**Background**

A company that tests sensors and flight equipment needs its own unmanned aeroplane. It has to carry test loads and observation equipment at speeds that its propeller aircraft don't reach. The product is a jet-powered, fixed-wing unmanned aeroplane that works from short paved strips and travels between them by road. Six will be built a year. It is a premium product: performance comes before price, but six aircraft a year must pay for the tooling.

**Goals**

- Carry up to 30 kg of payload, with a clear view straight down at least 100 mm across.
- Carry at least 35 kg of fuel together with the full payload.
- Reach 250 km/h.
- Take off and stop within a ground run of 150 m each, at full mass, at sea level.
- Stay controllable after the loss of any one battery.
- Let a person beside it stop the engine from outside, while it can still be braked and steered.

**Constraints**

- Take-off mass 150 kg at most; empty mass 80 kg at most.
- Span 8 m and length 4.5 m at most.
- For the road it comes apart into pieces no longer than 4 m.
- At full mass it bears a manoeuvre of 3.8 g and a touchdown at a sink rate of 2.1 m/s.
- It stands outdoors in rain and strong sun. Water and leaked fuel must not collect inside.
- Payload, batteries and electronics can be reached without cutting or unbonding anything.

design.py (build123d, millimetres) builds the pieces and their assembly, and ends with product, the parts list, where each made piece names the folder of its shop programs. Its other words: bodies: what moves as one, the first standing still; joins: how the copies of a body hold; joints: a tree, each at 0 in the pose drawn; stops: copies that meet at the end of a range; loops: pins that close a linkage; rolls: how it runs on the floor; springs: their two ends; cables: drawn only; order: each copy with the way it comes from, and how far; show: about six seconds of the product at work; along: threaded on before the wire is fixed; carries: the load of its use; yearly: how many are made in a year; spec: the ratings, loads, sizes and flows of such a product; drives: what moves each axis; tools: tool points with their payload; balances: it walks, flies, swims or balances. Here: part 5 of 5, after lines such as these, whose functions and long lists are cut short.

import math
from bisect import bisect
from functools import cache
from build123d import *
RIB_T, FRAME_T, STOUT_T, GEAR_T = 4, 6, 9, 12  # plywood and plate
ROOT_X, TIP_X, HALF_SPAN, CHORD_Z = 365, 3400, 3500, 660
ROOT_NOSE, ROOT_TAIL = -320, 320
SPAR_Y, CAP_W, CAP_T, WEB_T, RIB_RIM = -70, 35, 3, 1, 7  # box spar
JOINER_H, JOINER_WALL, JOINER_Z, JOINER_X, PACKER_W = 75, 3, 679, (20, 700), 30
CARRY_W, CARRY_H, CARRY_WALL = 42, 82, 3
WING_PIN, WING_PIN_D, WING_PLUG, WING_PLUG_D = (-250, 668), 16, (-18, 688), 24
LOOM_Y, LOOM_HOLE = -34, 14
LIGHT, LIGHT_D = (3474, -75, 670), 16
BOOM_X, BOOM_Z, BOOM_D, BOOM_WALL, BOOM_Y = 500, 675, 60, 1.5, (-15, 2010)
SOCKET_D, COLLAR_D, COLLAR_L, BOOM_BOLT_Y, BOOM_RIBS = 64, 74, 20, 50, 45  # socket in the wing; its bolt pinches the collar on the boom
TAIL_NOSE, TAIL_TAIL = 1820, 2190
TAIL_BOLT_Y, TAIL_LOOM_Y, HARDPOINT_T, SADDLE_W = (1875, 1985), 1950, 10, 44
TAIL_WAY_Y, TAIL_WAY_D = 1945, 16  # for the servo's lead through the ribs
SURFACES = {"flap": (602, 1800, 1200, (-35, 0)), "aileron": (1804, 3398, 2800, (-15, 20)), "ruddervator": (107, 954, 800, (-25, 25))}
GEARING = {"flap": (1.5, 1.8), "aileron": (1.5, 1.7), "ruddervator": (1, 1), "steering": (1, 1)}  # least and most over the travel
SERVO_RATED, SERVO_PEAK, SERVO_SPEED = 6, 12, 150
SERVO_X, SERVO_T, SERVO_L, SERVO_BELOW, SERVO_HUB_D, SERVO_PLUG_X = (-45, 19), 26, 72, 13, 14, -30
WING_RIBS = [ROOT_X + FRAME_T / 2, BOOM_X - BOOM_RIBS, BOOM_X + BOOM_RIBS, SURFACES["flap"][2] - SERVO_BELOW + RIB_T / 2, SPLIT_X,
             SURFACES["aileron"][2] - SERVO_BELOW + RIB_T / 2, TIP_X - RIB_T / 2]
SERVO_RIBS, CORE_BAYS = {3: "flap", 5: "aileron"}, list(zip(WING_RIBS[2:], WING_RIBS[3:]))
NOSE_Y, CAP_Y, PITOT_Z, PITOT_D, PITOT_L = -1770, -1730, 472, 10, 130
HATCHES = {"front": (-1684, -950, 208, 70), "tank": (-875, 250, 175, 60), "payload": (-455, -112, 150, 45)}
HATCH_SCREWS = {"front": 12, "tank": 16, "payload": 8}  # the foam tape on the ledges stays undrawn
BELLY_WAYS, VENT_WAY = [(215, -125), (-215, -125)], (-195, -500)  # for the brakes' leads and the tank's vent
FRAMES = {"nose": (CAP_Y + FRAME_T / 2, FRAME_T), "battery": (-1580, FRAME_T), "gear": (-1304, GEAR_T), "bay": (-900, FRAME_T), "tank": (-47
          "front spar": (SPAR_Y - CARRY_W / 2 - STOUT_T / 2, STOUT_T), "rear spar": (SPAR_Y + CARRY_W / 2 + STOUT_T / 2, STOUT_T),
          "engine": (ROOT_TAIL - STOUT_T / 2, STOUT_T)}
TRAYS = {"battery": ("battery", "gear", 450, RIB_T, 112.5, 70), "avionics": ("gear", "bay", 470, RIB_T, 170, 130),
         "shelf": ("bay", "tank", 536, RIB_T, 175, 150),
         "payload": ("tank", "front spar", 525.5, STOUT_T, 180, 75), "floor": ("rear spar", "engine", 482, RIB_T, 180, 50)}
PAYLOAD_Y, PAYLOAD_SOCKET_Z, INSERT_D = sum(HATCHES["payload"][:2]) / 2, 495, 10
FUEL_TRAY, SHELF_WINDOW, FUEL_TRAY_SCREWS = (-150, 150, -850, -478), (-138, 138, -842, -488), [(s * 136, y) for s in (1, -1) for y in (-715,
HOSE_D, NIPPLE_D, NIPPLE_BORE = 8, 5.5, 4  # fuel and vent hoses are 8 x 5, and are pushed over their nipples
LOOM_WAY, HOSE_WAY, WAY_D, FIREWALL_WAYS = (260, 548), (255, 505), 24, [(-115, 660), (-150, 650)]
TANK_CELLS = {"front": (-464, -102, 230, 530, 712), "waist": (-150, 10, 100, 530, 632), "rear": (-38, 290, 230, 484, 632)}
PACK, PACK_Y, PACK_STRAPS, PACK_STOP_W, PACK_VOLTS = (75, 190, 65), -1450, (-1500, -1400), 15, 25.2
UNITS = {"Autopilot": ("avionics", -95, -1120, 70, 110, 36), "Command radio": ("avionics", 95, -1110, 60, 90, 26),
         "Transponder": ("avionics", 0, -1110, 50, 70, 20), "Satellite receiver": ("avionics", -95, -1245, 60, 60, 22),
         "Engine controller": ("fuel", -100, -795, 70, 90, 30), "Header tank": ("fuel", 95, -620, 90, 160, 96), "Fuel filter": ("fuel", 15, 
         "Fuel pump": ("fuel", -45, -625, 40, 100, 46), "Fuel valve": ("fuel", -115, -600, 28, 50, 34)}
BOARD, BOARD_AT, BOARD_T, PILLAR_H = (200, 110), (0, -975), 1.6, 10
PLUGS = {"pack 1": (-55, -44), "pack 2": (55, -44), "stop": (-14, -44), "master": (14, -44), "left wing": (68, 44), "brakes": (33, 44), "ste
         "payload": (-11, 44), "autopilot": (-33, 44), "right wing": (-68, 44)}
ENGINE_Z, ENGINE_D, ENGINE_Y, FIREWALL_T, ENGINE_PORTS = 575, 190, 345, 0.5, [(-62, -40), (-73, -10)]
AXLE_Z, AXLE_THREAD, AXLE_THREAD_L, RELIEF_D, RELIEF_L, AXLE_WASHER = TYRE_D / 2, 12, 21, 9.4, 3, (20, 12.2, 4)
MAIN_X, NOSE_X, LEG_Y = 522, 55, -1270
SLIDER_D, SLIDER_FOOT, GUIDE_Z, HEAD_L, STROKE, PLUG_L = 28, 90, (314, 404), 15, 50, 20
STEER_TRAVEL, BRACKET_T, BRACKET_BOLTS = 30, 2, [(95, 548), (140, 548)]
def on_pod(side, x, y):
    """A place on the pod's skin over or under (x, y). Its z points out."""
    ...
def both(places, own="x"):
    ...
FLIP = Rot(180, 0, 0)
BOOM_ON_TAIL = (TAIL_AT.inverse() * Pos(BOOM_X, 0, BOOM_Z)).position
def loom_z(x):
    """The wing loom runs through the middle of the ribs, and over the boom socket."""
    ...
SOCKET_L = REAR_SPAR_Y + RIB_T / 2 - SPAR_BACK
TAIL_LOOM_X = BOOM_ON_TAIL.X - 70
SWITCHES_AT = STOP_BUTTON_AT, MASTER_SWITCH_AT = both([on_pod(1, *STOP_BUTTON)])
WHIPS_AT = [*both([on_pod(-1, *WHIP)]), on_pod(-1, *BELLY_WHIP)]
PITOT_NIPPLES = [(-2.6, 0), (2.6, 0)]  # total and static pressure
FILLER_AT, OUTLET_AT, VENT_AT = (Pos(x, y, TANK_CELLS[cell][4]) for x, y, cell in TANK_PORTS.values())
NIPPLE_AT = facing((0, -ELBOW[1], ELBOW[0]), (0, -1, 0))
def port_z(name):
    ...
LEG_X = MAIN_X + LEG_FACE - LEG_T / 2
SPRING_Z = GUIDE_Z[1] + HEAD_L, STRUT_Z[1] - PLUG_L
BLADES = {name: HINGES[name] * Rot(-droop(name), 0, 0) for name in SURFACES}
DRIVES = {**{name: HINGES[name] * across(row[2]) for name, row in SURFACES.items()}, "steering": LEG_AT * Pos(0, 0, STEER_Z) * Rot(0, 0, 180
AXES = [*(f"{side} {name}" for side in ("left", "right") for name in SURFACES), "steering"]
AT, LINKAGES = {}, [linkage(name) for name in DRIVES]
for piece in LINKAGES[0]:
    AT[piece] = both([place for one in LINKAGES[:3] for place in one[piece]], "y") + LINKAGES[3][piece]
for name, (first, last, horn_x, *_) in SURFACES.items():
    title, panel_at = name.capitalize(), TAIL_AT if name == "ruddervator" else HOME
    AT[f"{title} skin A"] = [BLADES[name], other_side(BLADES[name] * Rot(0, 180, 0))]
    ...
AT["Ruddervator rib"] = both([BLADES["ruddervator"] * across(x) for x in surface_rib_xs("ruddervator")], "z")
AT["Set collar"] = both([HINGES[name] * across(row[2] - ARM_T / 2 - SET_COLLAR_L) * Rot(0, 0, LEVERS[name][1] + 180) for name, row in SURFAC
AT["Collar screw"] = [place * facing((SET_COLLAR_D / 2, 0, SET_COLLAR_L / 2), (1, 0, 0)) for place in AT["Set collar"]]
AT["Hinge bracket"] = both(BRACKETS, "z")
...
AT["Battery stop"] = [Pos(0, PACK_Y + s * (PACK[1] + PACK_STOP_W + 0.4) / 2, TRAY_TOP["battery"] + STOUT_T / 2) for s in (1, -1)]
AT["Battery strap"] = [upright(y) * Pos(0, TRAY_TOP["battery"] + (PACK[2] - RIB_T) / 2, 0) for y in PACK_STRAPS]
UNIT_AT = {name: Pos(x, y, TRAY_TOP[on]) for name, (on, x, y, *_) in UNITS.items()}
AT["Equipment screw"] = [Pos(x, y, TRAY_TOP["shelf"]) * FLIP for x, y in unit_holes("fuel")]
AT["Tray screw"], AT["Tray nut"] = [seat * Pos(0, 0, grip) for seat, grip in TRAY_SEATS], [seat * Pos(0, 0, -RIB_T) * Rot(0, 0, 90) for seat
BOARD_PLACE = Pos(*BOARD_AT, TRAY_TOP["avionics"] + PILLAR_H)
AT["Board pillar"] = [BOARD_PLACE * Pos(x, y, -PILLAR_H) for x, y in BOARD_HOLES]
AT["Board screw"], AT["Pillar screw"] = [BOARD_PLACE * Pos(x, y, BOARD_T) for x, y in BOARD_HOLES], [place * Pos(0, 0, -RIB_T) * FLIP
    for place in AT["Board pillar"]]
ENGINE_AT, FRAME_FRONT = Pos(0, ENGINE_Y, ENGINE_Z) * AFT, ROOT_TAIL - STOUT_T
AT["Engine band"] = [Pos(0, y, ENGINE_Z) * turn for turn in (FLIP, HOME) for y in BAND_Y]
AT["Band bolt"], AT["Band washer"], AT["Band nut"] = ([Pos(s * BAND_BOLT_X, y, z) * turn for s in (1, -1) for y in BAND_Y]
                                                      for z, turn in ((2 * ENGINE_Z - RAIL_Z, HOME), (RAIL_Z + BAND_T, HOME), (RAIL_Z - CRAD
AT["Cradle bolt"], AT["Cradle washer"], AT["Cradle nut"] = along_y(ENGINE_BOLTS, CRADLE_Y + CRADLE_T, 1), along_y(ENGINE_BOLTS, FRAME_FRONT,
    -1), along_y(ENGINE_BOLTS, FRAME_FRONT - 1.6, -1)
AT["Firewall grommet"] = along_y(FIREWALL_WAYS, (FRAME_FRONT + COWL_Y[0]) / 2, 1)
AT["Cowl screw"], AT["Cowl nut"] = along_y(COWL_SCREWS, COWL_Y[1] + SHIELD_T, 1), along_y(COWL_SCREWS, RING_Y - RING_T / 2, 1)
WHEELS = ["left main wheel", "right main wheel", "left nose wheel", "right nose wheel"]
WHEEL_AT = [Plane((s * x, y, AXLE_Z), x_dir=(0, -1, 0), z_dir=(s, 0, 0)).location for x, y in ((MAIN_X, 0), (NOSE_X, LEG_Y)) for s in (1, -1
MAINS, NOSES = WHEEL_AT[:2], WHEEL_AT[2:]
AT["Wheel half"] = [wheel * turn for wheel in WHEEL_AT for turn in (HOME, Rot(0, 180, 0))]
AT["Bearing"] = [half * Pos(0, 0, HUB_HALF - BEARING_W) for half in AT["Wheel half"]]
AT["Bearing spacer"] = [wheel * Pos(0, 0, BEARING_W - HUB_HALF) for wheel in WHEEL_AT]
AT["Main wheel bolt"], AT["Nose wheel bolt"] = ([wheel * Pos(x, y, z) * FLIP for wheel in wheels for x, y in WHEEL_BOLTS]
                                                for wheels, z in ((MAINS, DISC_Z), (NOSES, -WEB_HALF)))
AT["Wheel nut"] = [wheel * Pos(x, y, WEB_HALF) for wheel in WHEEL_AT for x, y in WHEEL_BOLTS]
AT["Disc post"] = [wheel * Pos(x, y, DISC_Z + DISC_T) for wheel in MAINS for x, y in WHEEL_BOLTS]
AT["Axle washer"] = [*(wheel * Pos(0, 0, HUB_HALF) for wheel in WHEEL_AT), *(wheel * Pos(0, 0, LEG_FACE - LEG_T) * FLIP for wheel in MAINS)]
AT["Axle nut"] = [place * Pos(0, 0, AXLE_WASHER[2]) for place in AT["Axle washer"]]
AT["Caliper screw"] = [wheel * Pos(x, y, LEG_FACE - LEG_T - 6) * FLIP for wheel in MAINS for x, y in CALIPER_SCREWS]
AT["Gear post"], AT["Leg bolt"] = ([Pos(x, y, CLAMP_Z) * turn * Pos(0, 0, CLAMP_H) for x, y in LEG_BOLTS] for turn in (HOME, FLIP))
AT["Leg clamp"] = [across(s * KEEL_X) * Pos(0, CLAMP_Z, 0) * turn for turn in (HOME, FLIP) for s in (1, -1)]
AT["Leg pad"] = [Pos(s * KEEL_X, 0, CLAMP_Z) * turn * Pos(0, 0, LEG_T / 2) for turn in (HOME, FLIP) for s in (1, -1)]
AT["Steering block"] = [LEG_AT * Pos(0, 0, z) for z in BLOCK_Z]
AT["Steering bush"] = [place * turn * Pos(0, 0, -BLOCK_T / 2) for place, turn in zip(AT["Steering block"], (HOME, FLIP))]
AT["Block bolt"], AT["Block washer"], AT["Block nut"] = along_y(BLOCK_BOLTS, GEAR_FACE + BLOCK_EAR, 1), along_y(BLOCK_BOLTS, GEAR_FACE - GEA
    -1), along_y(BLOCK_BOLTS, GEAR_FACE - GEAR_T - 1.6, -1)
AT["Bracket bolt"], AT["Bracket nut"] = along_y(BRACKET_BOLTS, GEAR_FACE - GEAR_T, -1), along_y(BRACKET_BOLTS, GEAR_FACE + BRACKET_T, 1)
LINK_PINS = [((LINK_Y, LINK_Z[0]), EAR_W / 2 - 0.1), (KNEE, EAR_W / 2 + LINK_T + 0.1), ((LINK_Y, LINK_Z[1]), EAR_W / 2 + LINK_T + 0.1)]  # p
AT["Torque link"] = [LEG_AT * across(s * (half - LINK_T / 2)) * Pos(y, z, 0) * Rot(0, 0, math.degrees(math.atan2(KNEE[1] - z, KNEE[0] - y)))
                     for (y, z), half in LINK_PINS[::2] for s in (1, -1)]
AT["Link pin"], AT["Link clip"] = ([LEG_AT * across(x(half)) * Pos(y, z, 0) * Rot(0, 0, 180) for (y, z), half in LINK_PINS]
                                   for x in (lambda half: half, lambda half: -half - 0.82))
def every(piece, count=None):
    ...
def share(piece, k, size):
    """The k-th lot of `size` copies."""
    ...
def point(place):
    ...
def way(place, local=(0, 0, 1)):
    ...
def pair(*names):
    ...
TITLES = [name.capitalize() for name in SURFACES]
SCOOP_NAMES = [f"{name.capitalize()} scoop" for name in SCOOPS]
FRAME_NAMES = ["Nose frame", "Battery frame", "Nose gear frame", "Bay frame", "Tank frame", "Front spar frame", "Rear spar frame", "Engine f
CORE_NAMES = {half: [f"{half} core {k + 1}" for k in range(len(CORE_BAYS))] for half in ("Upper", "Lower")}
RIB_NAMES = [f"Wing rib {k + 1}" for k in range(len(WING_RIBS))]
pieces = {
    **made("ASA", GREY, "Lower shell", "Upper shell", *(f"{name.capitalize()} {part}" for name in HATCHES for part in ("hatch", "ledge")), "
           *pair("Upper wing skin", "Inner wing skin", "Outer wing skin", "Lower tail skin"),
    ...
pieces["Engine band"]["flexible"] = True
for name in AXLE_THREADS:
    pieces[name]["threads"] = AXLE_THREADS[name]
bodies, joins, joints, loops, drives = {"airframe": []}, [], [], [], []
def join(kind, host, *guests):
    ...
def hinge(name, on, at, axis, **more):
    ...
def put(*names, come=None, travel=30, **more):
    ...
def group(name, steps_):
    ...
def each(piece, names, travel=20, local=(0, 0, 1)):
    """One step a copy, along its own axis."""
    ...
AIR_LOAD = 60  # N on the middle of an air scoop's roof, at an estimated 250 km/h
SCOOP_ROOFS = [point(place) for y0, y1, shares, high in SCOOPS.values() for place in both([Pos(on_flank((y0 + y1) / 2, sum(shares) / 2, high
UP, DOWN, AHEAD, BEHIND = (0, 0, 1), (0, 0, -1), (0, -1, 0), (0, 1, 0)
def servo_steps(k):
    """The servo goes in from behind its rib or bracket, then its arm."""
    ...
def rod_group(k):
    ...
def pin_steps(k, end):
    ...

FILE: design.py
def surface_steps(k):
    """A control surface with its hinges, screwed to its rear spar."""
    side, name = divmod(k, 3)
    title, n, out = TITLES[name], side + 1, way(AT["Servo"][k])
    back, up = [-v for v in out], way(both([list(BLADES.values())[name]])[side])
    first, last, horn_x = list(SURFACES.values())[name][:3]
    ribs = share("Ruddervator rib", side, 3) if name == 2 else [f"{title} {end} rib-{n}" for end in ("inner", "outer", "middle")]
    cores = [f"{title} {end} core-{n}" for end in ("inner", "outer")]
    upper, lower = [f"{title} skin {half}-{n}" for half in ("AB", "BA")[side]]
    spar, brackets, bushes = f"{('Inner', 'Outer', 'Tail')[name]} rear spar-{n}", share("Hinge bracket", k, 3), share("Hinge bush", k, 3)
    bodies[AXES[k]] = [upper, lower, f"{title} tube-{n}", f"{title} horn-{n}", *ribs, *cores, f"Set collar-{k + 1}", f"Collar screw-{k + 1}"]
    for host in (upper, lower):
        join("glue", host, f"{title} horn-{n}", *ribs, *cores)
    join("glue", f"{title} horn-{n}", f"Set collar-{k + 1}")
    join("glue", upper, lower)
    for bracket, bush in zip(brackets, bushes):
        join("press", bracket, bush)
    hinges = [group(f"hinge {bracket}", [put(bracket), *each("Hinge bush", [bush], 12, (0, 0, -1))]) for bracket, bush in zip(brackets, bushes)]
    inside_rod = [rod_group(k), put(f"@rod {k + 1}", come=way(AT["Fork"][2 * k], (-1, 0, 0)), travel=15), *pin_steps(k, 1)] if name == 0 else []
    return group(AXES[k], [put(f"{title} tube-{n}"), put(f"{title} horn-{n}", come=out, travel=last - horn_x + 5),
                           put(f"Set collar-{k + 1}", come=back, travel=horn_x - first),
                           *each("Collar screw", [f"Collar screw-{k + 1}"], 8), *inside_rod, *hinges,
                           put(f"@hinge {brackets[1]}", come=back, travel=horn_x - first), put(ribs[2], come=back, travel=horn_x - first),
                           put(ribs[0], come=back), put(ribs[1], come=out), put(f"@hinge {brackets[0]}", come=back, travel=20),
                           put(f"@hinge {brackets[2]}", come=out, travel=20), put(*cores, come=way(AT[f"{title} core"][0], BEHIND), travel=170),
                           put(lower, come=[-v for v in up], travel=45), put(upper, come=up, travel=45),
                           put(spar, come=way(AT["Fork"][2 * k], (-1, 0, 0)) if name == 0 else AHEAD, travel=90),
                           put(*share("Hinge backing", k, 3), come=AHEAD, travel=5), put(*share("Hinge screw", k, 6), come=AHEAD, travel=15)])


def skin_group(skin_name, k):
    receptacle = [f"Tail receptacle-{k // 3 + 1}"] * (k % 3 == 2)
    join("glue", skin_name, *share("Cover nut", k, 4), *receptacle)
    return group(skin_name, [put(skin_name), *each("Cover nut", share("Cover nut", k, 4), 8, (0, 0, -1)), *each("Tail receptacle", receptacle, 8)])


def closing_steps(k, down):
    """The outside rod, and the cover over the servo."""
    side, name = divmod(k, 3)
    rod = [rod_group(k), put(f"@rod {k + 1}", come=down, travel=15), *pin_steps(k, 0), *pin_steps(k, 1)] if name else []
    return [*rod, put(f"{TITLES[name]} cover {('left', 'right')[side]}-1", come=down, travel=35), *each("Cover screw", share("Cover screw", k, 4), 12)]


def wing_group(side):
    hand, n, s, k = ("left", "right")[side], side + 1, 1 - 2 * side, 3 * side
    out, ribs, webs, caps = (s, 0, 0), [f"{name}-{n}" for name in RIB_NAMES], share("Spar web", side, 2), share("Spar cap", side, 2)
    upper, inner, outer = (f"{part} wing skin {hand}-1" for part in ("Upper", "Inner", "Outer"))
    tip, light, fairing, boom = f"Wing tip {hand}-1", f"{('Red', 'Green')[side]} light-1", f"Boom fairing {hand}-1", f"Boom {hand}-1"
    for web in webs:
        join("glue", web, *caps, f"Wing joiner-{n}")
    plates, packers = share("Socket plate", side, 2), [f"{end} packer-{n}" for end in ("Upper", "Lower")]
    for cap, wedge in zip(caps, packers):
        join("glue", wedge, cap, f"Wing joiner-{n}")
    join("glue", webs[1], *ribs, plates[0])
    join("glue", upper, *ribs, inner, outer, fairing)
    join("glue", inner, *ribs[:5], fairing)
    join("glue", outer, *ribs[4:])
    join("glue", f"Inner rear spar-{n}", *ribs[:5], f"Boom socket-{n}", upper, inner)
    join("glue", f"Outer rear spar-{n}", *ribs[4:], upper, outer)
    upper_cores, lower_cores = ([f"{name} {hand}-1" for name in names] for names in CORE_NAMES.values())
    for above, below, lower in zip(upper_cores, lower_cores, (inner, inner, outer, outer)):
        join("glue", above, upper, caps[0], below)
        join("glue", below, lower, caps[1])
    for disc, host, half in ((f"Boom disc-{n}", boom, f"Boom plug-{n}"), (f"Socket disc-{n}", f"Boom socket-{n}", f"Boom receptacle-{n}")):
        join("glue", disc, host, half)
    for plate in plates:
        join("glue", plate, f"Boom socket-{n}", *ribs[1:3])
    join("glue", ribs[0], f"Wing pin-{n}", f"Wing plug-{n}")
    join("glue", tip, ribs[-1], upper, outer, light)
    join("glue", boom, f"Boom cap-{n}", f"Tail saddle-{n}", *share("Crush tube", side, 2))
    join("snap", f"Boom socket-{n}", f"Socket grommet-{n}")
    join("snap", boom, f"Boom grommet-{n}")
    threading, grommets = [], {1: share("Rib grommet", side, 3)[:2], 2: share("Rib grommet", side, 3)[2:]}
    for i, rib in enumerate(ribs):
        if i in SERVO_RIBS:
            threading.append(group(rib, [put(rib), *servo_steps(k + list(SURFACES).index(SERVO_RIBS[i]))]))
        threading.append(put("@" * (i in SERVO_RIBS) + rib, come=out, travel=round(TIP_X - WING_RIBS[i] + 100)))
        if i == 0:
            threading += [put(f"Wing pin-{n}", come=(-s, 0, 0)), put(f"Wing plug-{n}", come=out, travel=15)]
        if i in grommets:
            join("snap", rib, *grommets[i])
            threading += each("Rib grommet", grommets[i], 8)
        if i == 1:
            threading += [group(f"socket {n}", [put(f"Boom socket-{n}"), put(plates[0], come=AHEAD, travel=10), put(plates[1], come=BEHIND),
                                                put(f"Socket disc-{n}", come=BEHIND, travel=SOCKET_L), put(f"Boom receptacle-{n}", come=AHEAD, travel=40),
                                                *each("Socket grommet", [f"Socket grommet-{n}"], 8)]),
                          put(f"@socket {n}", come=out, travel=TIP_X - BOOM_X + 100)]
    return group(f"{hand} wing", [
        put(webs[0]), put(*caps, f"Wing joiner-{n}", come=BEHIND, travel=40), put(*packers, come=BEHIND, travel=40), put(webs[1], come=BEHIND), *threading,
        surface_steps(k), put(f"@{AXES[k]}", path=[[0, 5, 0], [0, 95, 20]]), *pin_steps(k, 0), surface_steps(k + 1), put(f"@{AXES[k + 1]}", come=BEHIND),
        put(fairing, come=BEHIND), put(*lower_cores, come=DOWN, travel=70),
        skin_group(inner, k), put(f"@{inner}", come=DOWN, travel=60), skin_group(outer, k + 1), put(f"@{outer}", come=DOWN, travel=60), *closing_steps(k, DOWN),
        *closing_steps(k + 1, DOWN), put(*upper_cores, come=UP, travel=90), put(upper, come=UP, travel=90),
        group(tip, [put(tip), put(light, come=out)]), put(f"@{tip}", come=out),
        group(boom, [put(f"Boom disc-{n}"), put(f"Boom plug-{n}", come=BEHIND), put(boom, come=BEHIND)]), put(f"@{boom}", come=BEHIND, travel=360),
        put(f"Boom bolt-{n}", come=(-s, 0, 0), travel=190), put(f"Boom cap-{n}", come=BEHIND),
        *each("Boom grommet", [f"Boom grommet-{n}"], 8), *each("Crush tube", share("Crush tube", side, 2), 62, DOWN),
        *each("Tail saddle", [f"Tail saddle-{n}"], 30)])


def tail_group(side):
    hand, n, k = ("left", "right")[side], side + 1, 3 * side + 2
    out, up = way(AT["Servo"][k]), way(AT["Tail"][side])
    back, down, plain = [-v for v in out], [-v for v in up], share("Tail rib", side, 3)
    ribs, lower, upper = [*plain, f"Tail hardpoint-{n}", f"Tail servo rib-{n}"], f"Lower tail skin {hand}-1", f"Upper tail skin-{n}"
    for host in (f"Tail spar-{n}", f"Tail rear spar-{n}", lower, upper):
        join("glue", host, *ribs)
    join("glue", upper, lower)
    join("glue", f"Tail rear spar-{n}", upper, lower)
    join("glue", f"Tail tip-{n}", plain[2], upper, lower)
    join("glue", "Tail apex-1", f"Tail spar-{n}", plain[0])
    join("snap", f"Tail hardpoint-{n}", f"Tail grommet-{n}")
    return group(f"{hand} tail", [
        put(f"Tail spar-{n}"), put(f"Tail hardpoint-{n}", come=out, travel=330), *each("Tail grommet", [f"Tail grommet-{n}"], 14),
        put(plain[1], come=back, travel=290), put(plain[0], come=back),
        group(ribs[4], [put(ribs[4]), *servo_steps(k)]), put(f"@{ribs[4]}", come=out, travel=270),
        put(plain[2], come=out), surface_steps(k), put(f"@{AXES[k]}", come=BEHIND), skin_group(lower, k), put(f"@{lower}", come=down, travel=45),
        *closing_steps(k, down), put(upper, come=up), put(f"Tail tip-{n}", come=out)])


def wheel_steps(k):
    out, halves = way(WHEEL_AT[k]), share("Wheel half", k, 2)
    back, rings = [-v for v in out], list(zip(share("Bearing inner ring", k, 2), share("Bearing outer ring", k, 2)))
    bolts = share("Main wheel bolt", k, 3) if k < 2 else share("Nose wheel bolt", k - 2, 3)
    brake = [put(*share("Disc post", k, 3), come=back), put(f"Brake disc-{k + 1}", come=back)] if k < 2 else []
    bodies[WHEELS[k]] = [*halves, f"Tyre-{k + 1}", *(outer for _, outer in rings), *bolts, *share("Wheel nut", k, 3),
                         *(name for step in brake for name in step["put"])]
    hinge(WHEELS[k], "airframe" if k < 2 else "nose suspension", point(WHEEL_AT[k]), [1, 0, 0])
    for half, (_, outer) in zip(halves, rings):
        join("press", half, outer)
    for half in halves:
        join("press", half, f"Tyre-{k + 1}")  # its air holds the tyre on the rim
    return [group(WHEELS[k], [put(halves[0]), put(*rings[0], come=out, travel=12), put(f"Tyre-{k + 1}", come=back, travel=55),
                              put(f"Bearing spacer-{k + 1}", come=back), put(halves[1], come=back), put(*rings[1], come=back, travel=12),
                              *brake, put(*bolts, come=back, travel=60), put(*share("Wheel nut", k, 3), come=out, travel=25)]),
            put(f"@{WHEELS[k]}", come=out, travel=90), put(f"Axle washer-{k + 1}", come=out, travel=25), put(f"Axle nut-{k + 1}", come=out, travel=20)]


def main_gear_steps(side):
    n, out = side + 1, way(MAINS[side])
    back = [-v for v in out]
    return [put(f"Main axle-{n}", come=out, travel=40), put(f"Axle washer-{n + 4}", come=back, travel=25), put(f"Axle nut-{n + 4}", come=back, travel=20),
            *wheel_steps(side),
            put(f"Brake caliper-{n}", come=AHEAD, travel=45), put(*share("Caliper screw", side, 2), come=back, travel=25)]


def tray_group(name):
    return [put(f"{name.capitalize()} tray-1"), put(*(f"{unit_name}-1" for unit_name, row in UNITS.items() if row[0] == name), come=UP)]


def tray_lot(piece, name):
    return every(piece)[:-len(FUEL_TRAY_SCREWS)] if name == "avionics" else every(piece)[-len(FUEL_TRAY_SCREWS):]


def through_hatch(piece, travel):
    """Down through the tank hatch, across, and along its own axis into place."""
    return [put(name, path=[way(place, (0, 0, travel)), [math.copysign(70, place.position.X) - place.position.X, 0, 0], [0, 0, 120]])
            for name, place in zip(every(piece), AT[piece])]


def hatch_lot(piece, name):
    owners = [owner for owner in HATCHES for _ in range(HATCH_SCREWS[owner])]
    return [copy for copy, owner in zip(every(piece), owners) if owner == name]


def ledge_steps(name, come, travel):
    return [put(f"{name.capitalize()} ledge-1", come=come, travel=travel), *each("Hatch nut", hatch_lot("Hatch nut", name), 8, DOWN)]


bodies["steering"] = ["Nose strut-1", "Guide bush-1", "Nose spring-1", "Strut collar-1", "Strut cap-1", "Strut pin-1", "Steering horn-1", "Damper rod-1",
                      *every("Horn screw", 2), "Link lug-1", *every("Lug screw", 2)]
bodies["nose suspension"] = ["Nose slider-1", "Axle block-1", "Nose axle-1", *every("Axle spacer", 2), *share("Axle nut", 1, 2), *share("Axle washer", 1, 2),
                             "Damper body-1", "Damper pin-1", *share("Bearing inner ring", 1, 4), *share("Bearing spacer", 1, 2)]
bodies["upper link"] = ["Torque link-1", "Torque link-2", "Knee spacer-1", "Short link pin-1", "Link clip-1"]
bodies["lower link"] = ["Torque link-3", "Torque link-4", *every("Long link pin", 2), "Link clip-2", "Link clip-3"]
bodies["engine rotor"] = ["Turbojet rotor-1"]
HINGE_AT = [*both([DRIVES[name] for name in SURFACES], "z"), DRIVES["steering"]]
for k, axis in enumerate(AXES):
    line = way(HINGE_AT[k])
    line = [-v for v in line] if line[0] < 0 else line
    hinge(axis, "airframe", point(HINGE_AT[k]), line, range=list(SURFACES[axis.split()[1]][3]) if k < 6 else [-STEER_TRAVEL, STEER_TRAVEL])
    hinge(f"{axis} arm", "airframe", point(AT["Servo arm"][k]), line)
    hinge(f"{axis} rod", axis, point(AT["Fork"][2 * k + 1]), line)
    loops.append({"between": [f"{axis} rod", f"{axis} arm"], "at": point(AT["Fork"][2 * k]), "axis": line})
    bodies[f"{axis} arm"] = [f"Servo output-{k + 1}", f"Servo arm-{k + 1}", f"Arm washer-{k + 1}", f"Arm screw-{k + 1}"]
    bodies[f"{axis} rod"] = [f"Pushrod-{k + 1}", *(name for piece in ("Fork", "Rod nut", "Fork pin", "Fork clip") for name in share(piece, k, 2))]
    least, most = GEARING[axis.split()[-1]]
    drives.append({"joint": axis, "by": [f"Servo-{k + 1}", f"Servo output-{k + 1}"], "rated": round(SERVO_RATED * least, 1), "peak": round(SERVO_PEAK * least, 1),
                   "speed": round(SERVO_SPEED / most), "brake": False})
joints.append({"name": "nose suspension", "type": "slide", "on": "steering", "moves": "nose suspension", "at": [0, LEG_Y, GUIDE_Z[0]], "axis": [0, 0, 1],
               "range": [0, STROKE], "holds_by": "load"})  # the nose's weight sets it against the spring
LINK_POINTS = [[0, LEG_Y + y, z] for (y, z), _ in LINK_PINS]
hinge("upper link", "steering", LINK_POINTS[0], [1, 0, 0])
hinge("lower link", "upper link", LINK_POINTS[1], [1, 0, 0])
loops.append({"between": ["lower link", "nose suspension"], "at": LINK_POINTS[2], "axis": [1, 0, 0]})
hinge("engine rotor", "airframe", point(ENGINE_AT * Pos(0, 0, 225)), [0, 1, 0])
drives.append({"joint": "engine rotor", "by": ["Turbojet-1", "Turbojet rotor-1"], "rated": 0.3, "peak": 0.6, "speed": 540000, "brake": False})

FRAME_COPY = {name: f"{title}-1" for name, title in zip(FRAMES, FRAME_NAMES)}
for title, (front, rear, *_) in zip(("Battery tray", "Avionics tray", "Fuel shelf", "Payload tray", "Tank floor"), TRAYS.values()):
    join("glue", f"{title}-1", FRAME_COPY[front], FRAME_COPY[rear])
for beam, through_ in (("Longeron", ("gear", "bay", "tank", "front spar", "rear spar")), ("Lower longeron", ("gear", "bay")),
                       ("Keel beam", ("tank", "front spar", "rear spar", "engine"))):
    for name in through_:
        join("glue", FRAME_COPY[name], *every(beam))
join("glue", "Payload tray-1", *every("Payload insert"))
join("glue", "Tank frame-1", "Payload socket-1")
join("glue", "Payload hatch-1", "Sensor pane-1")
for pad, clamp in zip(every("Leg pad"), every("Leg clamp")):
    join("glue", pad, clamp, "Main leg-1")
join("glue", "Avionics tray-1", *tray_lot("Tray nut", "avionics"))
join("glue", "Fuel shelf-1", *tray_lot("Tray nut", "fuel"))
join("glue", "Lower shell-1", *list(FRAME_COPY.values())[1:], *every("Root rib"), "Upper shell-1", "Payload ledge-1",
     *(f"{name}-1" for name in pair(*SCOOP_NAMES)))
join("glue", "Upper shell-1", *(FRAME_COPY[name] for name in ("bay", "engine")), *every("Root rib"), "Front ledge-1", "Tank ledge-1")
join("glue", "Carry-through-1", FRAME_COPY["front spar"], FRAME_COPY["rear spar"], *every("Root rib"))
join("glue", "Nose cap-1", "Nose frame-1", "Pitot tube-1", "Upper shell-1", "Lower shell-1")
join("glue", "Battery tray-1", *every("Battery stop"))
join("glue", "Firewall-1", "Engine frame-1", "Cowl former-1")
for name in HATCHES:
    join("glue", f"{name.capitalize()} ledge-1", *hatch_lot("Hatch nut", name))

for n in (1, 2):
    join("glue", f"Root rib-{n}", f"Wing socket-{n}")
    join("press", f"Steering block-{n}", f"Steering bush-{n}")
    join("glue", f"Keel beam-{n}", f"Lower longeron-{n}", *share("Nut block", n - 1, 2))
join("glue", "Cowl ring-1", "Upper cowl-1", "Lower cowl-1")
join("glue", "Upper cowl-1", "Lower cowl-1")
join("weld", "Shield ring-1", "Cradle left-1", "Cradle right-1", *every("Cowl nut"))  # TIG tacks
join("weld", "Fuel tank-1", "Filler neck-1", "Tank outlet-1", "Tank vent-1")  # spin welds
join("tie", "Fuel tank-1", "Front tank strap-1", "Rear tank strap-1")
for held in ("Battery tray-1", "Battery-1", "Battery-2"):
    join("tie", held, *every("Battery strap"))
join("clamp", "Turbojet-1", *every("Engine band"))
join("press", "Turbojet-1", "Intake screen-1")  # a push fit with a clip of its own
join("press", "Strut collar-1", "Strut pin-1")
join("press", "Nose slider-1", "Damper pin-1")
join("press", "Nose strut-1", "Guide bush-1")
join("snap", "Carry-through-1", *every("Inner lock pin"))  # with its button pressed, a lock pin's balls sink in and pass every wall
join("snap", "Front spar frame-1", *every("Outer lock pin"))
join("snap", "Tank hatch-1", "Filler grommet-1")
join("snap", "Lower shell-1", *every("Belly grommet"), "Vent grommet-1")
join("snap", "Engine frame-1", *every("Firewall grommet"))

order = [
    group("frames", [
        put("Nose gear frame-1"), *(step for n in (1, 2) for step in (group(f"block {n}",
            [put(f"Steering block-{n}"), *each("Steering bush", [f"Steering bush-{n}"], 25, DOWN)]), put(f"@block {n}", come=BEHIND))),
        put(*every("Block bolt"), come=BEHIND, travel=40), put(*every("Block washer"), come=AHEAD), put(*every("Block nut"), come=AHEAD),
        put("Steering bracket-1", come=BEHIND), put(*every("Bracket bolt"), come=AHEAD),
        put(*every("Bracket nut"), come=BEHIND), *servo_steps(6), put("Battery tray-1", come=AHEAD), put(*every("Battery stop"), come=UP),
        put("Battery frame-1", come=AHEAD),
        group("avionics", [*tray_group("avionics"), put(*tray_lot("Tray nut", "avionics"), come=DOWN), put(*tray_lot("Tray screw", "avionics"), come=UP),
                           put(*every("Board pillar"), come=UP), put(*every("Pillar screw"), come=DOWN), put("Power board-1", come=UP),
                           put(*every("Board screw"), come=UP)]),
        put("@avionics", come=BEHIND), put("Bay frame-1", come=BEHIND), put(*every("Lower longeron"), come=BEHIND, travel=420),
        group("shelf", [put("Fuel shelf-1"), put(*tray_lot("Tray nut", "fuel"), come=DOWN)]), put("@shelf", come=BEHIND),
        group("tank frame", [put("Tank frame-1"), put("Payload socket-1", come=AHEAD)]), put("@tank frame", come=BEHIND, travel=110),
        group("payload tray", [put("Payload tray-1"), put(*every("Payload insert"), come=UP)]), put("@payload tray", come=BEHIND),
        put("Front spar frame-1", come=BEHIND), put("Rear spar frame-1", come=BEHIND), *each("Longeron", every("Longeron"), 1290),
        put("Tank floor-1", come=BEHIND), put("Engine frame-1", come=BEHIND),
        *(step for n in (1, 2) for step in (
            group(f"keel {n}", [put(f"Keel beam-{n}"), *(put(name, come=BEHIND, travel=390) for name in share("Nut block", n - 1, 2))]),
            put(f"@keel {n}", come=BEHIND, travel=800)))]),
    put("Lower shell-1"), *(put(f"{name}-1", come=(1 - 2 * (k % 2), 0, 0)) for k, name in enumerate(pair(*SCOOP_NAMES))),
    *(step for k, name in enumerate(("Whip aerial-1", "Whip aerial-2", "Belly aerial-1"))
      for step in (put(name, come=way(WHIPS_AT[k]), travel=15), *each("Aerial nut", [f"Aerial nut-{k + 1}"], 12))),
    *each("Belly grommet", every("Belly grommet"), 8), *each("Vent grommet", ["Vent grommet-1"], 8), *ledge_steps("payload", UP, 320),
    put("@frames", come=UP, travel=340), put("Nose frame-1", come=UP, travel=70), put(*every("Gear post"), come=DOWN, travel=60),
    group("leg", [put("Main leg-1"), *(put(*share(piece, k, 2), come=come) for k, come in enumerate((UP, DOWN)) for piece in ("Leg pad", "Leg clamp"))]),
    put("@leg", come=DOWN), put(*every("Leg bolt"), come=DOWN, travel=135), *main_gear_steps(0), *main_gear_steps(1),
    group("strut", [put("Nose strut-1"), put("Guide bush-1", come=DOWN, travel=95)]), put("@strut", come=DOWN, travel=230),
    put("Link lug-1", come=BEHIND, travel=10), put(*every("Lug screw", 2), come=BEHIND),
    group("slider", [put("Nose slider-1"), put("Damper body-1", "Damper rod-1", come=UP, travel=105), put("Damper pin-1", come=BEHIND, travel=35)]),
    put("@slider", come=UP, travel=490), put("Nose spring-1", come=UP, travel=160), put("Strut collar-1", come=UP, travel=40),
    put("Strut cap-1", come=UP), put("Strut pin-1", come=BEHIND, travel=45),
    put("Steering horn-1", come=UP), put(*every("Horn screw", 2), come=UP), rod_group(6), put("@rod 7", come=BEHIND), *pin_steps(6, 0), *pin_steps(6, 1),
    put("Axle block-1", come=DOWN, travel=50), put("Torque link-1", come=(1, 0, 0)), put("Torque link-2", come=(-1, 0, 0)),
    put("Short link pin-1", come=(1, 0, 0)), put("Link clip-1", come=BEHIND, travel=12),
    put("Knee spacer-1", come=BEHIND), put("Torque link-3", come=(1, 0, 0)), put("Torque link-4", come=(-1, 0, 0)),
    put(*every("Long link pin", 2), come=(1, 0, 0)), put("Link clip-2", "Link clip-3", come=BEHIND, travel=12),
    put("Nose axle-1", come=(1, 0, 0), travel=120), put("Axle spacer-1", come=(1, 0, 0), travel=85), put("Axle spacer-2", come=(-1, 0, 0), travel=85),
    *wheel_steps(2), *wheel_steps(3),
    put("Firewall-1", come=BEHIND), put(*every("Firewall grommet"), come=BEHIND, travel=12), put("Cowl former-1", come=BEHIND),
    put("Cradle left-1", "Cradle right-1", come=BEHIND),
    put(*every("Cradle bolt"), come=BEHIND), put(*every("Cradle washer"), come=AHEAD, travel=14), put(*every("Cradle nut"), come=AHEAD, travel=14),
    group("ring", [put("Shield ring-1"), put(*every("Cowl nut"), come=AHEAD)]), put("@ring", come=BEHIND, travel=175),
    group("engine", [put("Turbojet-1", "Turbojet rotor-1"), put("Intake screen-1", come=AHEAD, travel=50), put(*share("Engine band", 0, 2), come=DOWN, travel=100)]),
    put("@engine", come=BEHIND, travel=340), put(*every("Band washer"), come=UP), put(*share("Engine band", 1, 2), come=UP, travel=100),
    put(*every("Band bolt"), come=UP), put(*every("Band nut"), come=DOWN),
    group("cowl", [put("Cowl ring-1"), put("Lower cowl-1", come=DOWN, travel=180), put("Upper cowl-1", come=UP, travel=180)]),
    put("@cowl", come=BEHIND, travel=520), put("Heat shield-1", come=BEHIND, travel=330), put(*every("Cowl screw"), come=BEHIND),
    group("tank", [put("Fuel tank-1"), put("Filler neck-1", "Tank outlet-1", "Tank vent-1", come=UP, travel=200), put("Filler cap-1", come=UP)]),
    put("@tank", come=UP, travel=310), put("Front tank strap-1", "Rear tank strap-1", in_place="tied"),
    *(put(name, come=UP, travel=160) for name in every("Battery")), put(*every("Battery strap"), in_place="tied"), put("Carry-through-1", come=UP, travel=100),
    *(step for n, s in ((1, 1), (2, -1)) for step in (group(f"root {n}", [put(f"Root rib-{n}"), put(f"Wing socket-{n}", come=(-s, 0, 0))]),
                                                      put(f"@root {n}", come=(s, 0, 0), travel=35))),
    group("top", [put("Upper shell-1"), *ledge_steps("front", DOWN, 200), *ledge_steps("tank", DOWN, 200),
                  *(put(name, come=way(place), travel=40) for name, place in zip(("Stop button-1", "Master switch-1"), SWITCHES_AT)),
                  *each("Button nut", every("Button nut"), 35)]),
    put("@top", come=UP, travel=260), group("fuel tray", [*tray_group("fuel"), put(*every("Equipment screw"), come=DOWN, travel=15)]),
    put("@fuel tray", come=UP, travel=220),
    put(*tray_lot("Tray screw", "fuel"), come=UP), group("nose", [put("Nose cap-1"), put("Pitot tube-1", come=AHEAD, travel=35)]), put("@nose", come=AHEAD),
    wing_group(0), put("@left wing", come=(1, 0, 0), travel=360), wing_group(1), put("@right wing", come=(-1, 0, 0), travel=360),
    *through_hatch("Outer lock pin", 75), *through_hatch("Inner lock pin", 55),
    group("tail", [put("Tail apex-1"), tail_group(0), put("@left tail", come=way(AT["Servo"][2]), travel=55), tail_group(1),
                   put("@right tail", come=way(AT["Servo"][5]), travel=55)]),
    put("@tail", come=UP, travel=250), *each("Tail bolt", every("Tail bolt"), 85), put("Front hatch-1", come=UP, travel=60),
    group("tank hatch", [put("Tank hatch-1"), *each("Filler grommet", ["Filler grommet-1"], 8)]), put("@tank hatch", come=UP, travel=60),
    group("payload hatch", [put("Payload hatch-1"), put("Sensor pane-1", come=UP)]), put("@payload hatch", come=DOWN), *each("Hatch screw", every("Hatch screw"), 15),
]

# Electrics
# Bus, 25.2 V (29.4 V full), 17 A at most: packs 1 and 2 feed the power board, each through its 20 A fuse and an ideal diode, so that either flies the aeroplane
#   alone, and neither charges the other. Three switches make three rails. Each is on until a contact holds it off, so a broken lead cuts nothing.
#   Every servo and outlet has its own fuse, and every outlet the CAN pair.
#   Left rail and right rail, 4.6 A each, cut by the stop button: flap, aileron and ruddervator servo (1.5 A each; driver and encoder inside) and position
#     light, through the root connector; the ruddervator's lead parts again at the boom's root and at the tail
#   Main rail, 7.8 A, which the stop button leaves on, so that the aeroplane can be braked and steered to a halt. The key switch cuts all three rails:
#     autopilot, 0.6 A, and from it radio, transponder and the 5 V satellite receiver. Pitot hose, static hose and aerial leads go to these
#     steering, 1.5 A: nose leg's servo
#     brakes, 1.7 A: both calipers (driver inside)
#     payload, 4 A: the socket in its bay
# Engine rail, 25.2 V, 20 A at most: pack 3 feeds the engine controller, which takes CAN from the autopilot. It drives the starter (13 A), glow igniter (3.2 A),
#   start-fuel valve (0.2 A), pump (2.7 A) and valve (0.2 A), and reads speed pick-up and thermocouple through the engine lead. The stop button's closed
#   contact opens to shut the valve and stop the pump.
# Fuel runs from the tank's sump through header tank, filter, pump and valve to the engine. Hose clips, cable ties and the leads' plugs stay undrawn
def lead(d, finish, *stops):
    """A stop is a point, a point with the way that the lead runs there, or a place whose z gives both."""
    stops = [(stop.position, way(stop)) if isinstance(stop, Location) else stop if len(stop) == 2 else (stop, None) for stop in stops]
    points, through_ = [Vector(at) for at, _ in stops], []
    for k, (_, heading) in enumerate(stops):
        heading = Vector(heading or (points[k + 1] - points[k]).normalized() + (points[k] - points[k - 1]).normalized()).normalized()
        through_.append(["airframe", [round(v, 1) for v in points[k]], [round(v, 3) for v in heading]])
    return {"d": d, "finish": finish, "through": through_}


def port(name, end, leaving, aside=0):
    """The socket or nipple at a unit's front (-1) or rear (1), or one beside it."""
    return (UNIT_AT[name] * Pos(aside, end * (UNITS[name][4] / 2 + 8 * (not aside)), port_z(name))).position, (0, end * leaving, 0)


def plug(name, leaving, aside=0):
    return (BOARD_PLACE * Pos(PLUGS[name][0] + aside, PLUGS[name][1], BOARD_T)).position, (0, 0, leaving)


def pack(k):
    return (AT["Battery"][k] * Pos(0, PACK[1] / 2 + 8, 48)).position, BEHIND


def aft(x, z, *frames):
    return [((x, FRAMES[name][0], z), BEHIND) for name in frames]


def servo_plug(k):
    return AT["Servo"][k] * Pos(SERVO_PLUG_X, 0, -SERVO_L - 8)


def stud(k):
    return WHIPS_AT[k] * Pos(0, 0, -12)


def wing_leads(side):
    s, tail = 1 - 2 * side, AT["Tail"][side]
    out, (boom_x, _, boom_z) = (s, 0, 0), BOOM_ON_TAIL
    root = lambda dy, dz: ((s * (ROOT_X + 24), WING_PLUG[0] + dy, WING_PLUG[1] + dz), out)
    ribs = lambda last, dy, dz: [((s * x, LOOM_Y + dy, loom_z(x) + dz), out) for x in WING_RIBS[1:last]]
    on_tail = lambda x, y, z, *heading: ((tail * Pos(s * x, y, z)).position, way(tail, (s * heading[0], *heading[1:])))
    return [
        lead(9, LOOM, plug(("left wing", "right wing")[side], 1), ((s * 110, -900, 595), (s * 0.6, 1, 0.3)), (s * 215, -720, 595), (s * 260, -600, 572),
             *aft(s * LOOM_WAY[0], LOOM_WAY[1], "tank", "front spar", "rear spar"),
             ((s * 270, -2, 595), (s * 0.15, 0, 1)), (s * 290, -12, 668), ((s * (ROOT_X - 24), *WING_PLUG), out)),
        lead(4, LOOM, root(4, 3), *ribs(3, 3, 1.5), servo_plug(3 * side)),
        lead(4, LOOM, root(0, 4), *ribs(5, -1.2, 2.5), servo_plug(3 * side + 1)),
        lead(3, LOOM, root(-4, 2), *ribs(7, -3.4, -1), ((s * (LIGHT[0] - 18), *LIGHT[1:]), out)),
        lead(4, LOOM, root(0, -4), *(((s * x, LOOM_Y + 2, BOOM_Z), out) for x in (WING_RIBS[1], BOOM_X - SOCKET_D / 2 + 3, BOOM_X - 5))),
        lead(4, LOOM, AT["Boom plug"][side] * Pos(0, 0, 24), ((s * BOOM_X, BOOM_BOLT_Y, BOOM_Z + 10), BEHIND),
             on_tail(boom_x + 10, TAIL_BOLT_Y[0] - 100, boom_z, 0, 1, 0), on_tail(boom_x + 10, TAIL_LOOM_Y - 35, boom_z, 0, 1, 0),
             AT["Boom grommet"][side], AT["Tail receptacle"][side]),
        lead(4, LOOM, on_tail(TAIL_LOOM_X + 5, TAIL_LOOM_Y, 0, 1, 0, 0), on_tail(boom_x, TAIL_WAY_Y, 0, 1, 0, 0), servo_plug(3 * side + 2)),
        lead(4, LOOM, plug("brakes", 1, 3 * s), ((30 + 6 * s, -918, 505), BEHIND), ((30 + 8 * s, -885, 503), BEHIND), (s * 140, -850, 498),
             (s * 225, -700, 496), *aft(s * HOSE_WAY[0], HOSE_WAY[1] - 8, "tank"), (s * 250, -210, 478), (s * 222, -150, 430),
             on_pod(-1, *BELLY_WAYS[side]), (s * 232, -90, 352), ((s * 285, -44, 340), (s, 0, -1)), ((s * 420, -44, 230), (s, 0, -1)),
             ((s * LEG_X, -88, AXLE_Z + 13), DOWN))]


LOOM, POWER, COAX, HOSE = "black rubber", "#b0281e rubber", "#a8784c plastic", "#d8e030 plastic"
BUTTON_BACK, MASTER_BACK = (place * Pos(0, 0, -34) * FLIP for place in SWITCHES_AT)
to_engine = lambda k: [*(((FIREWALL_WAYS[k][0], y, FIREWALL_WAYS[k][1]), BEHIND) for y in (FRAME_FRONT - 2, ROOT_TAIL)), ENGINE_AT * Pos(*ENGINE_PORTS[k], 62)]
along_tank = lambda dx: aft(dx - HOSE_WAY[0], HOSE_WAY[1] + 2, "tank", "front spar", "rear spar")
cables = [
    *wing_leads(0), *wing_leads(1),
    *(lead(7, POWER, pack(k), *aft(s * 72, 507, "gear"), ((s * 55, -1190, 530), BEHIND), ((s * 55, -1045, 530), BEHIND), plug(f"pack {k + 1}", -1))
      for k, s in enumerate((-1, 1))),
    lead(7, POWER, pack(2), ((-4, -1318, 535), UP), ((-30, -1335, 595), (-0.3, 0.2, 1)), *aft(-45, 624, "gear"), (-80, -1100, 620), *aft(-90, 575, "bay"),
         port("Engine controller", -1, -1)),
    lead(6, LOOM, plug("autopilot", 1), (-70, -955, 518), (-90, -1000, 508), port("Autopilot", 1, -1)),
    lead(4, LOOM, port("Autopilot", -1, 1), port("Satellite receiver", 1, -1)),
    lead(4, LOOM, port("Autopilot", -1, 1, 25), (-40, -1200, 486), port("Transponder", -1, -1)),
    lead(4, LOOM, port("Autopilot", -1, 1, 14), (-50, -1214, 494), (55, -1205, 492), port("Command radio", -1, -1)),
    lead(4, LOOM, port("Autopilot", 1, 1, -20), (-120, -980, 530), *aft(-130, 572, "bay"), port("Engine controller", -1, -1, -22)),
    lead(4, LOOM, plug("steering", 1), (15, -965, 518), (135, -1060, 510), (152, -1190, 484), ((137, -1252, 475.5), AHEAD), servo_plug(6)),
    lead(4, POWER, BUTTON_BACK, (-160, -860, 625), ((-120, -900, 620), (0.7, -1, 0)), (-20, -990, 570), plug("stop", -1)),
    lead(4, POWER, MASTER_BACK, (160, -860, 630), ((120, -900, 625), (-0.7, -1, 0)), (20, -990, 570), plug("master", -1)),
    lead(6, LOOM, plug("payload", 1), ((-11, -905, 512), BEHIND), ((-4, -780, 500), BEHIND), PAYLOAD_SOCKET_AT * Pos(0, 0, 24) * FLIP),
    lead(4, POWER, BUTTON_BACK * Pos(3, 0, 0), (-165, -790, 610), (-150, -725, 575), port("Engine controller", 1, -1, -24)),
    lead(4, LOOM, port("Engine controller", 1, 1, 24), (-60, -705, 580), ((-45, -660, TRAY_TOP["fuel"] + 46), (0, 1, -0.8))),
    lead(3, LOOM, port("Engine controller", 1, 1, -13), (-120, -680, 592), ((-115, -600, TRAY_TOP["fuel"] + 34), (0, 1, -1))),
    lead(8, LOOM, port("Engine controller", 1, 1), (-150, -690, 552), ((-240, -590, 530), (-0.4, 1, -0.2)), *along_tank(-4.5), (-256, 50, 560), (-236, 115, 650),
         (-150, 205, 668), *to_engine(0)),
    *(lead(3, COAX, port("Command radio", -1, 1, 18 + 4 * s), ((118 + 4 * s, -1205, 468), (0, -0.5, -1)),
           *([] if s > 0 else [(70, -1228, 436), (-70, -1236, 428)]), ((s * 112, -1302, 420), AHEAD), (s * 132, -1400, 440), (s * 130, -1455, 460), stud(k))
      for k, s in enumerate((1, -1))),
    lead(3, COAX, port("Transponder", 1, 1), (30, -1040, 490), (150, -1030, 490), (192, -1005, 460), (185, -978, 412), (155, -955, 395), stud(2)),
    *(lead(5, "white silicone", PITOT_AT * Pos(x, y, -38) * FLIP, (x - 10, -1660, 490), (x - 40, -1570, 530), (x - 120, -1390, 535), *aft(x - 128, 510, "gear"),
           (x - 128, -1235, 505), port("Autopilot", -1, -1, x - 24)) for x, y in PITOT_NIPPLES),
    lead(HOSE_D, HOSE, OUTLET_AT * NIPPLE_AT, ((62, 30, 684), (0, -1, 1.4)), ((90, SPAR_Y, JOINER_Z + CARRY_H / 2 + 6), AHEAD),
         *(((95, y, TANK_CELLS["front"][4] + 6), AHEAD) for y in (-200, -455)), ((95, -494, 660), DOWN), port("Header tank", 1, -1)),
    lead(HOSE_D, HOSE, port("Header tank", -1, 1), ((55, -765, 578), (-1, 0, -0.3)), port("Fuel filter", -1, -1)),
    lead(HOSE_D, HOSE, port("Fuel filter", 1, 1), ((18, -560, 564), BEHIND), ((-14, -528, 566), (-1, 0, 0)), port("Fuel pump", 1, -1)),
    lead(HOSE_D, HOSE, port("Fuel pump", -1, 1), ((-78, -714, 570), (-1, 0, 0)), ((-113, -680, 566), BEHIND), port("Fuel valve", -1, -1)),
    lead(HOSE_D, HOSE, port("Fuel valve", 1, 1), ((-150, -535, 560), (-1, 0, -0.1)), ((-210, -528, 535), (-1, 0.2, -0.5)), *along_tank(4.5), (-244, 70, 560),
         (-238, 150, 640), (-185, 235, 650), *to_engine(1)),
    lead(HOSE_D, HOSE, VENT_AT * NIPPLE_AT, (-125, -497, 700), ((*VENT_WAY, 600), DOWN), ((*VENT_WAY, 450), DOWN), on_pod(-1, *VENT_WAY),
         on_pod(-1, *VENT_WAY) * Pos(0, 0, 15)),
]

product = {
    "name": "Jet-powered unmanned aeroplane",
    "yearly": 6,
    "pieces": pieces,
    "bodies": bodies,
    "joins": joins,
    "joints": joints,
    "loops": loops,
    "drives": drives,
    "stops": [{"joint": "nose suspension", "at": 0, "between": ["Nose slider-1", "Guide bush-1"]},
              {"joint": "nose suspension", "at": STROKE, "between": ["Nose slider-1", "Strut cap-1"]}],
    "springs": [{"copy": "Nose spring-1", "from": ["nose suspension", [0, LEG_Y, SPRING_Z[0]]], "to": ["steering", [0, LEG_Y, SPRING_Z[1]]]}],
    "rolls": {"along": [0, -1, 0], "wheels": [[name, f"Tyre-{k + 1}"] for k, name in enumerate(WHEELS)]},
    "tools": [{"on": "Payload tray-1", "at": [0, PAYLOAD_Y, TRAY_TOP["payload"] - STOUT_T], "payload_kg": 30}],
    "carries": [{"on": ["Payload tray-1"], "newtons": 300}, {"on": ["Fuel tank-1"], "newtons": 420}],
    "balances": True,
    "order": order,
    "cables": cables,
    "show": [{"move": {"left aileron": 20, "right aileron": -15, "left ruddervator": 25, "right ruddervator": -25, "steering": 30}, "seconds": 1},
             {"move": {"left aileron": -15, "right aileron": 20, "left ruddervator": -25, "right ruddervator": 25, "steering": -30}, "seconds": 1.2},
             {"move": {"left aileron": 0, "right aileron": 0, "left ruddervator": 0, "right ruddervator": 0, "steering": 0, "left flap": -35, "right flap": -35,
                       "engine rotor": 720}, "seconds": 1.2},
             {"move": {"roll": 1500, "engine rotor": 3600, "left flap": -15, "right flap": -15, "nose suspension": 25}, "seconds": 1.6},
             {"move": {"roll": 3000, "engine rotor": 7200, "left ruddervator": 20, "right ruddervator": 20, "nose suspension": 0}, "seconds": 1,
              "steady": True}],
    "spec": {"size": [2 * HALF_SPAN, TAIL_TAIL - NOSE_Y + PITOT_L, None], "grams": 80000, "volts": PACK_VOLTS,
             "loads": [{"on": f"{name}-1", "newtons": AIR_LOAD, "way": BEHIND, "at": at} for name, at in zip(pair(*SCOOP_NAMES), SCOOP_ROOFS)]},
}
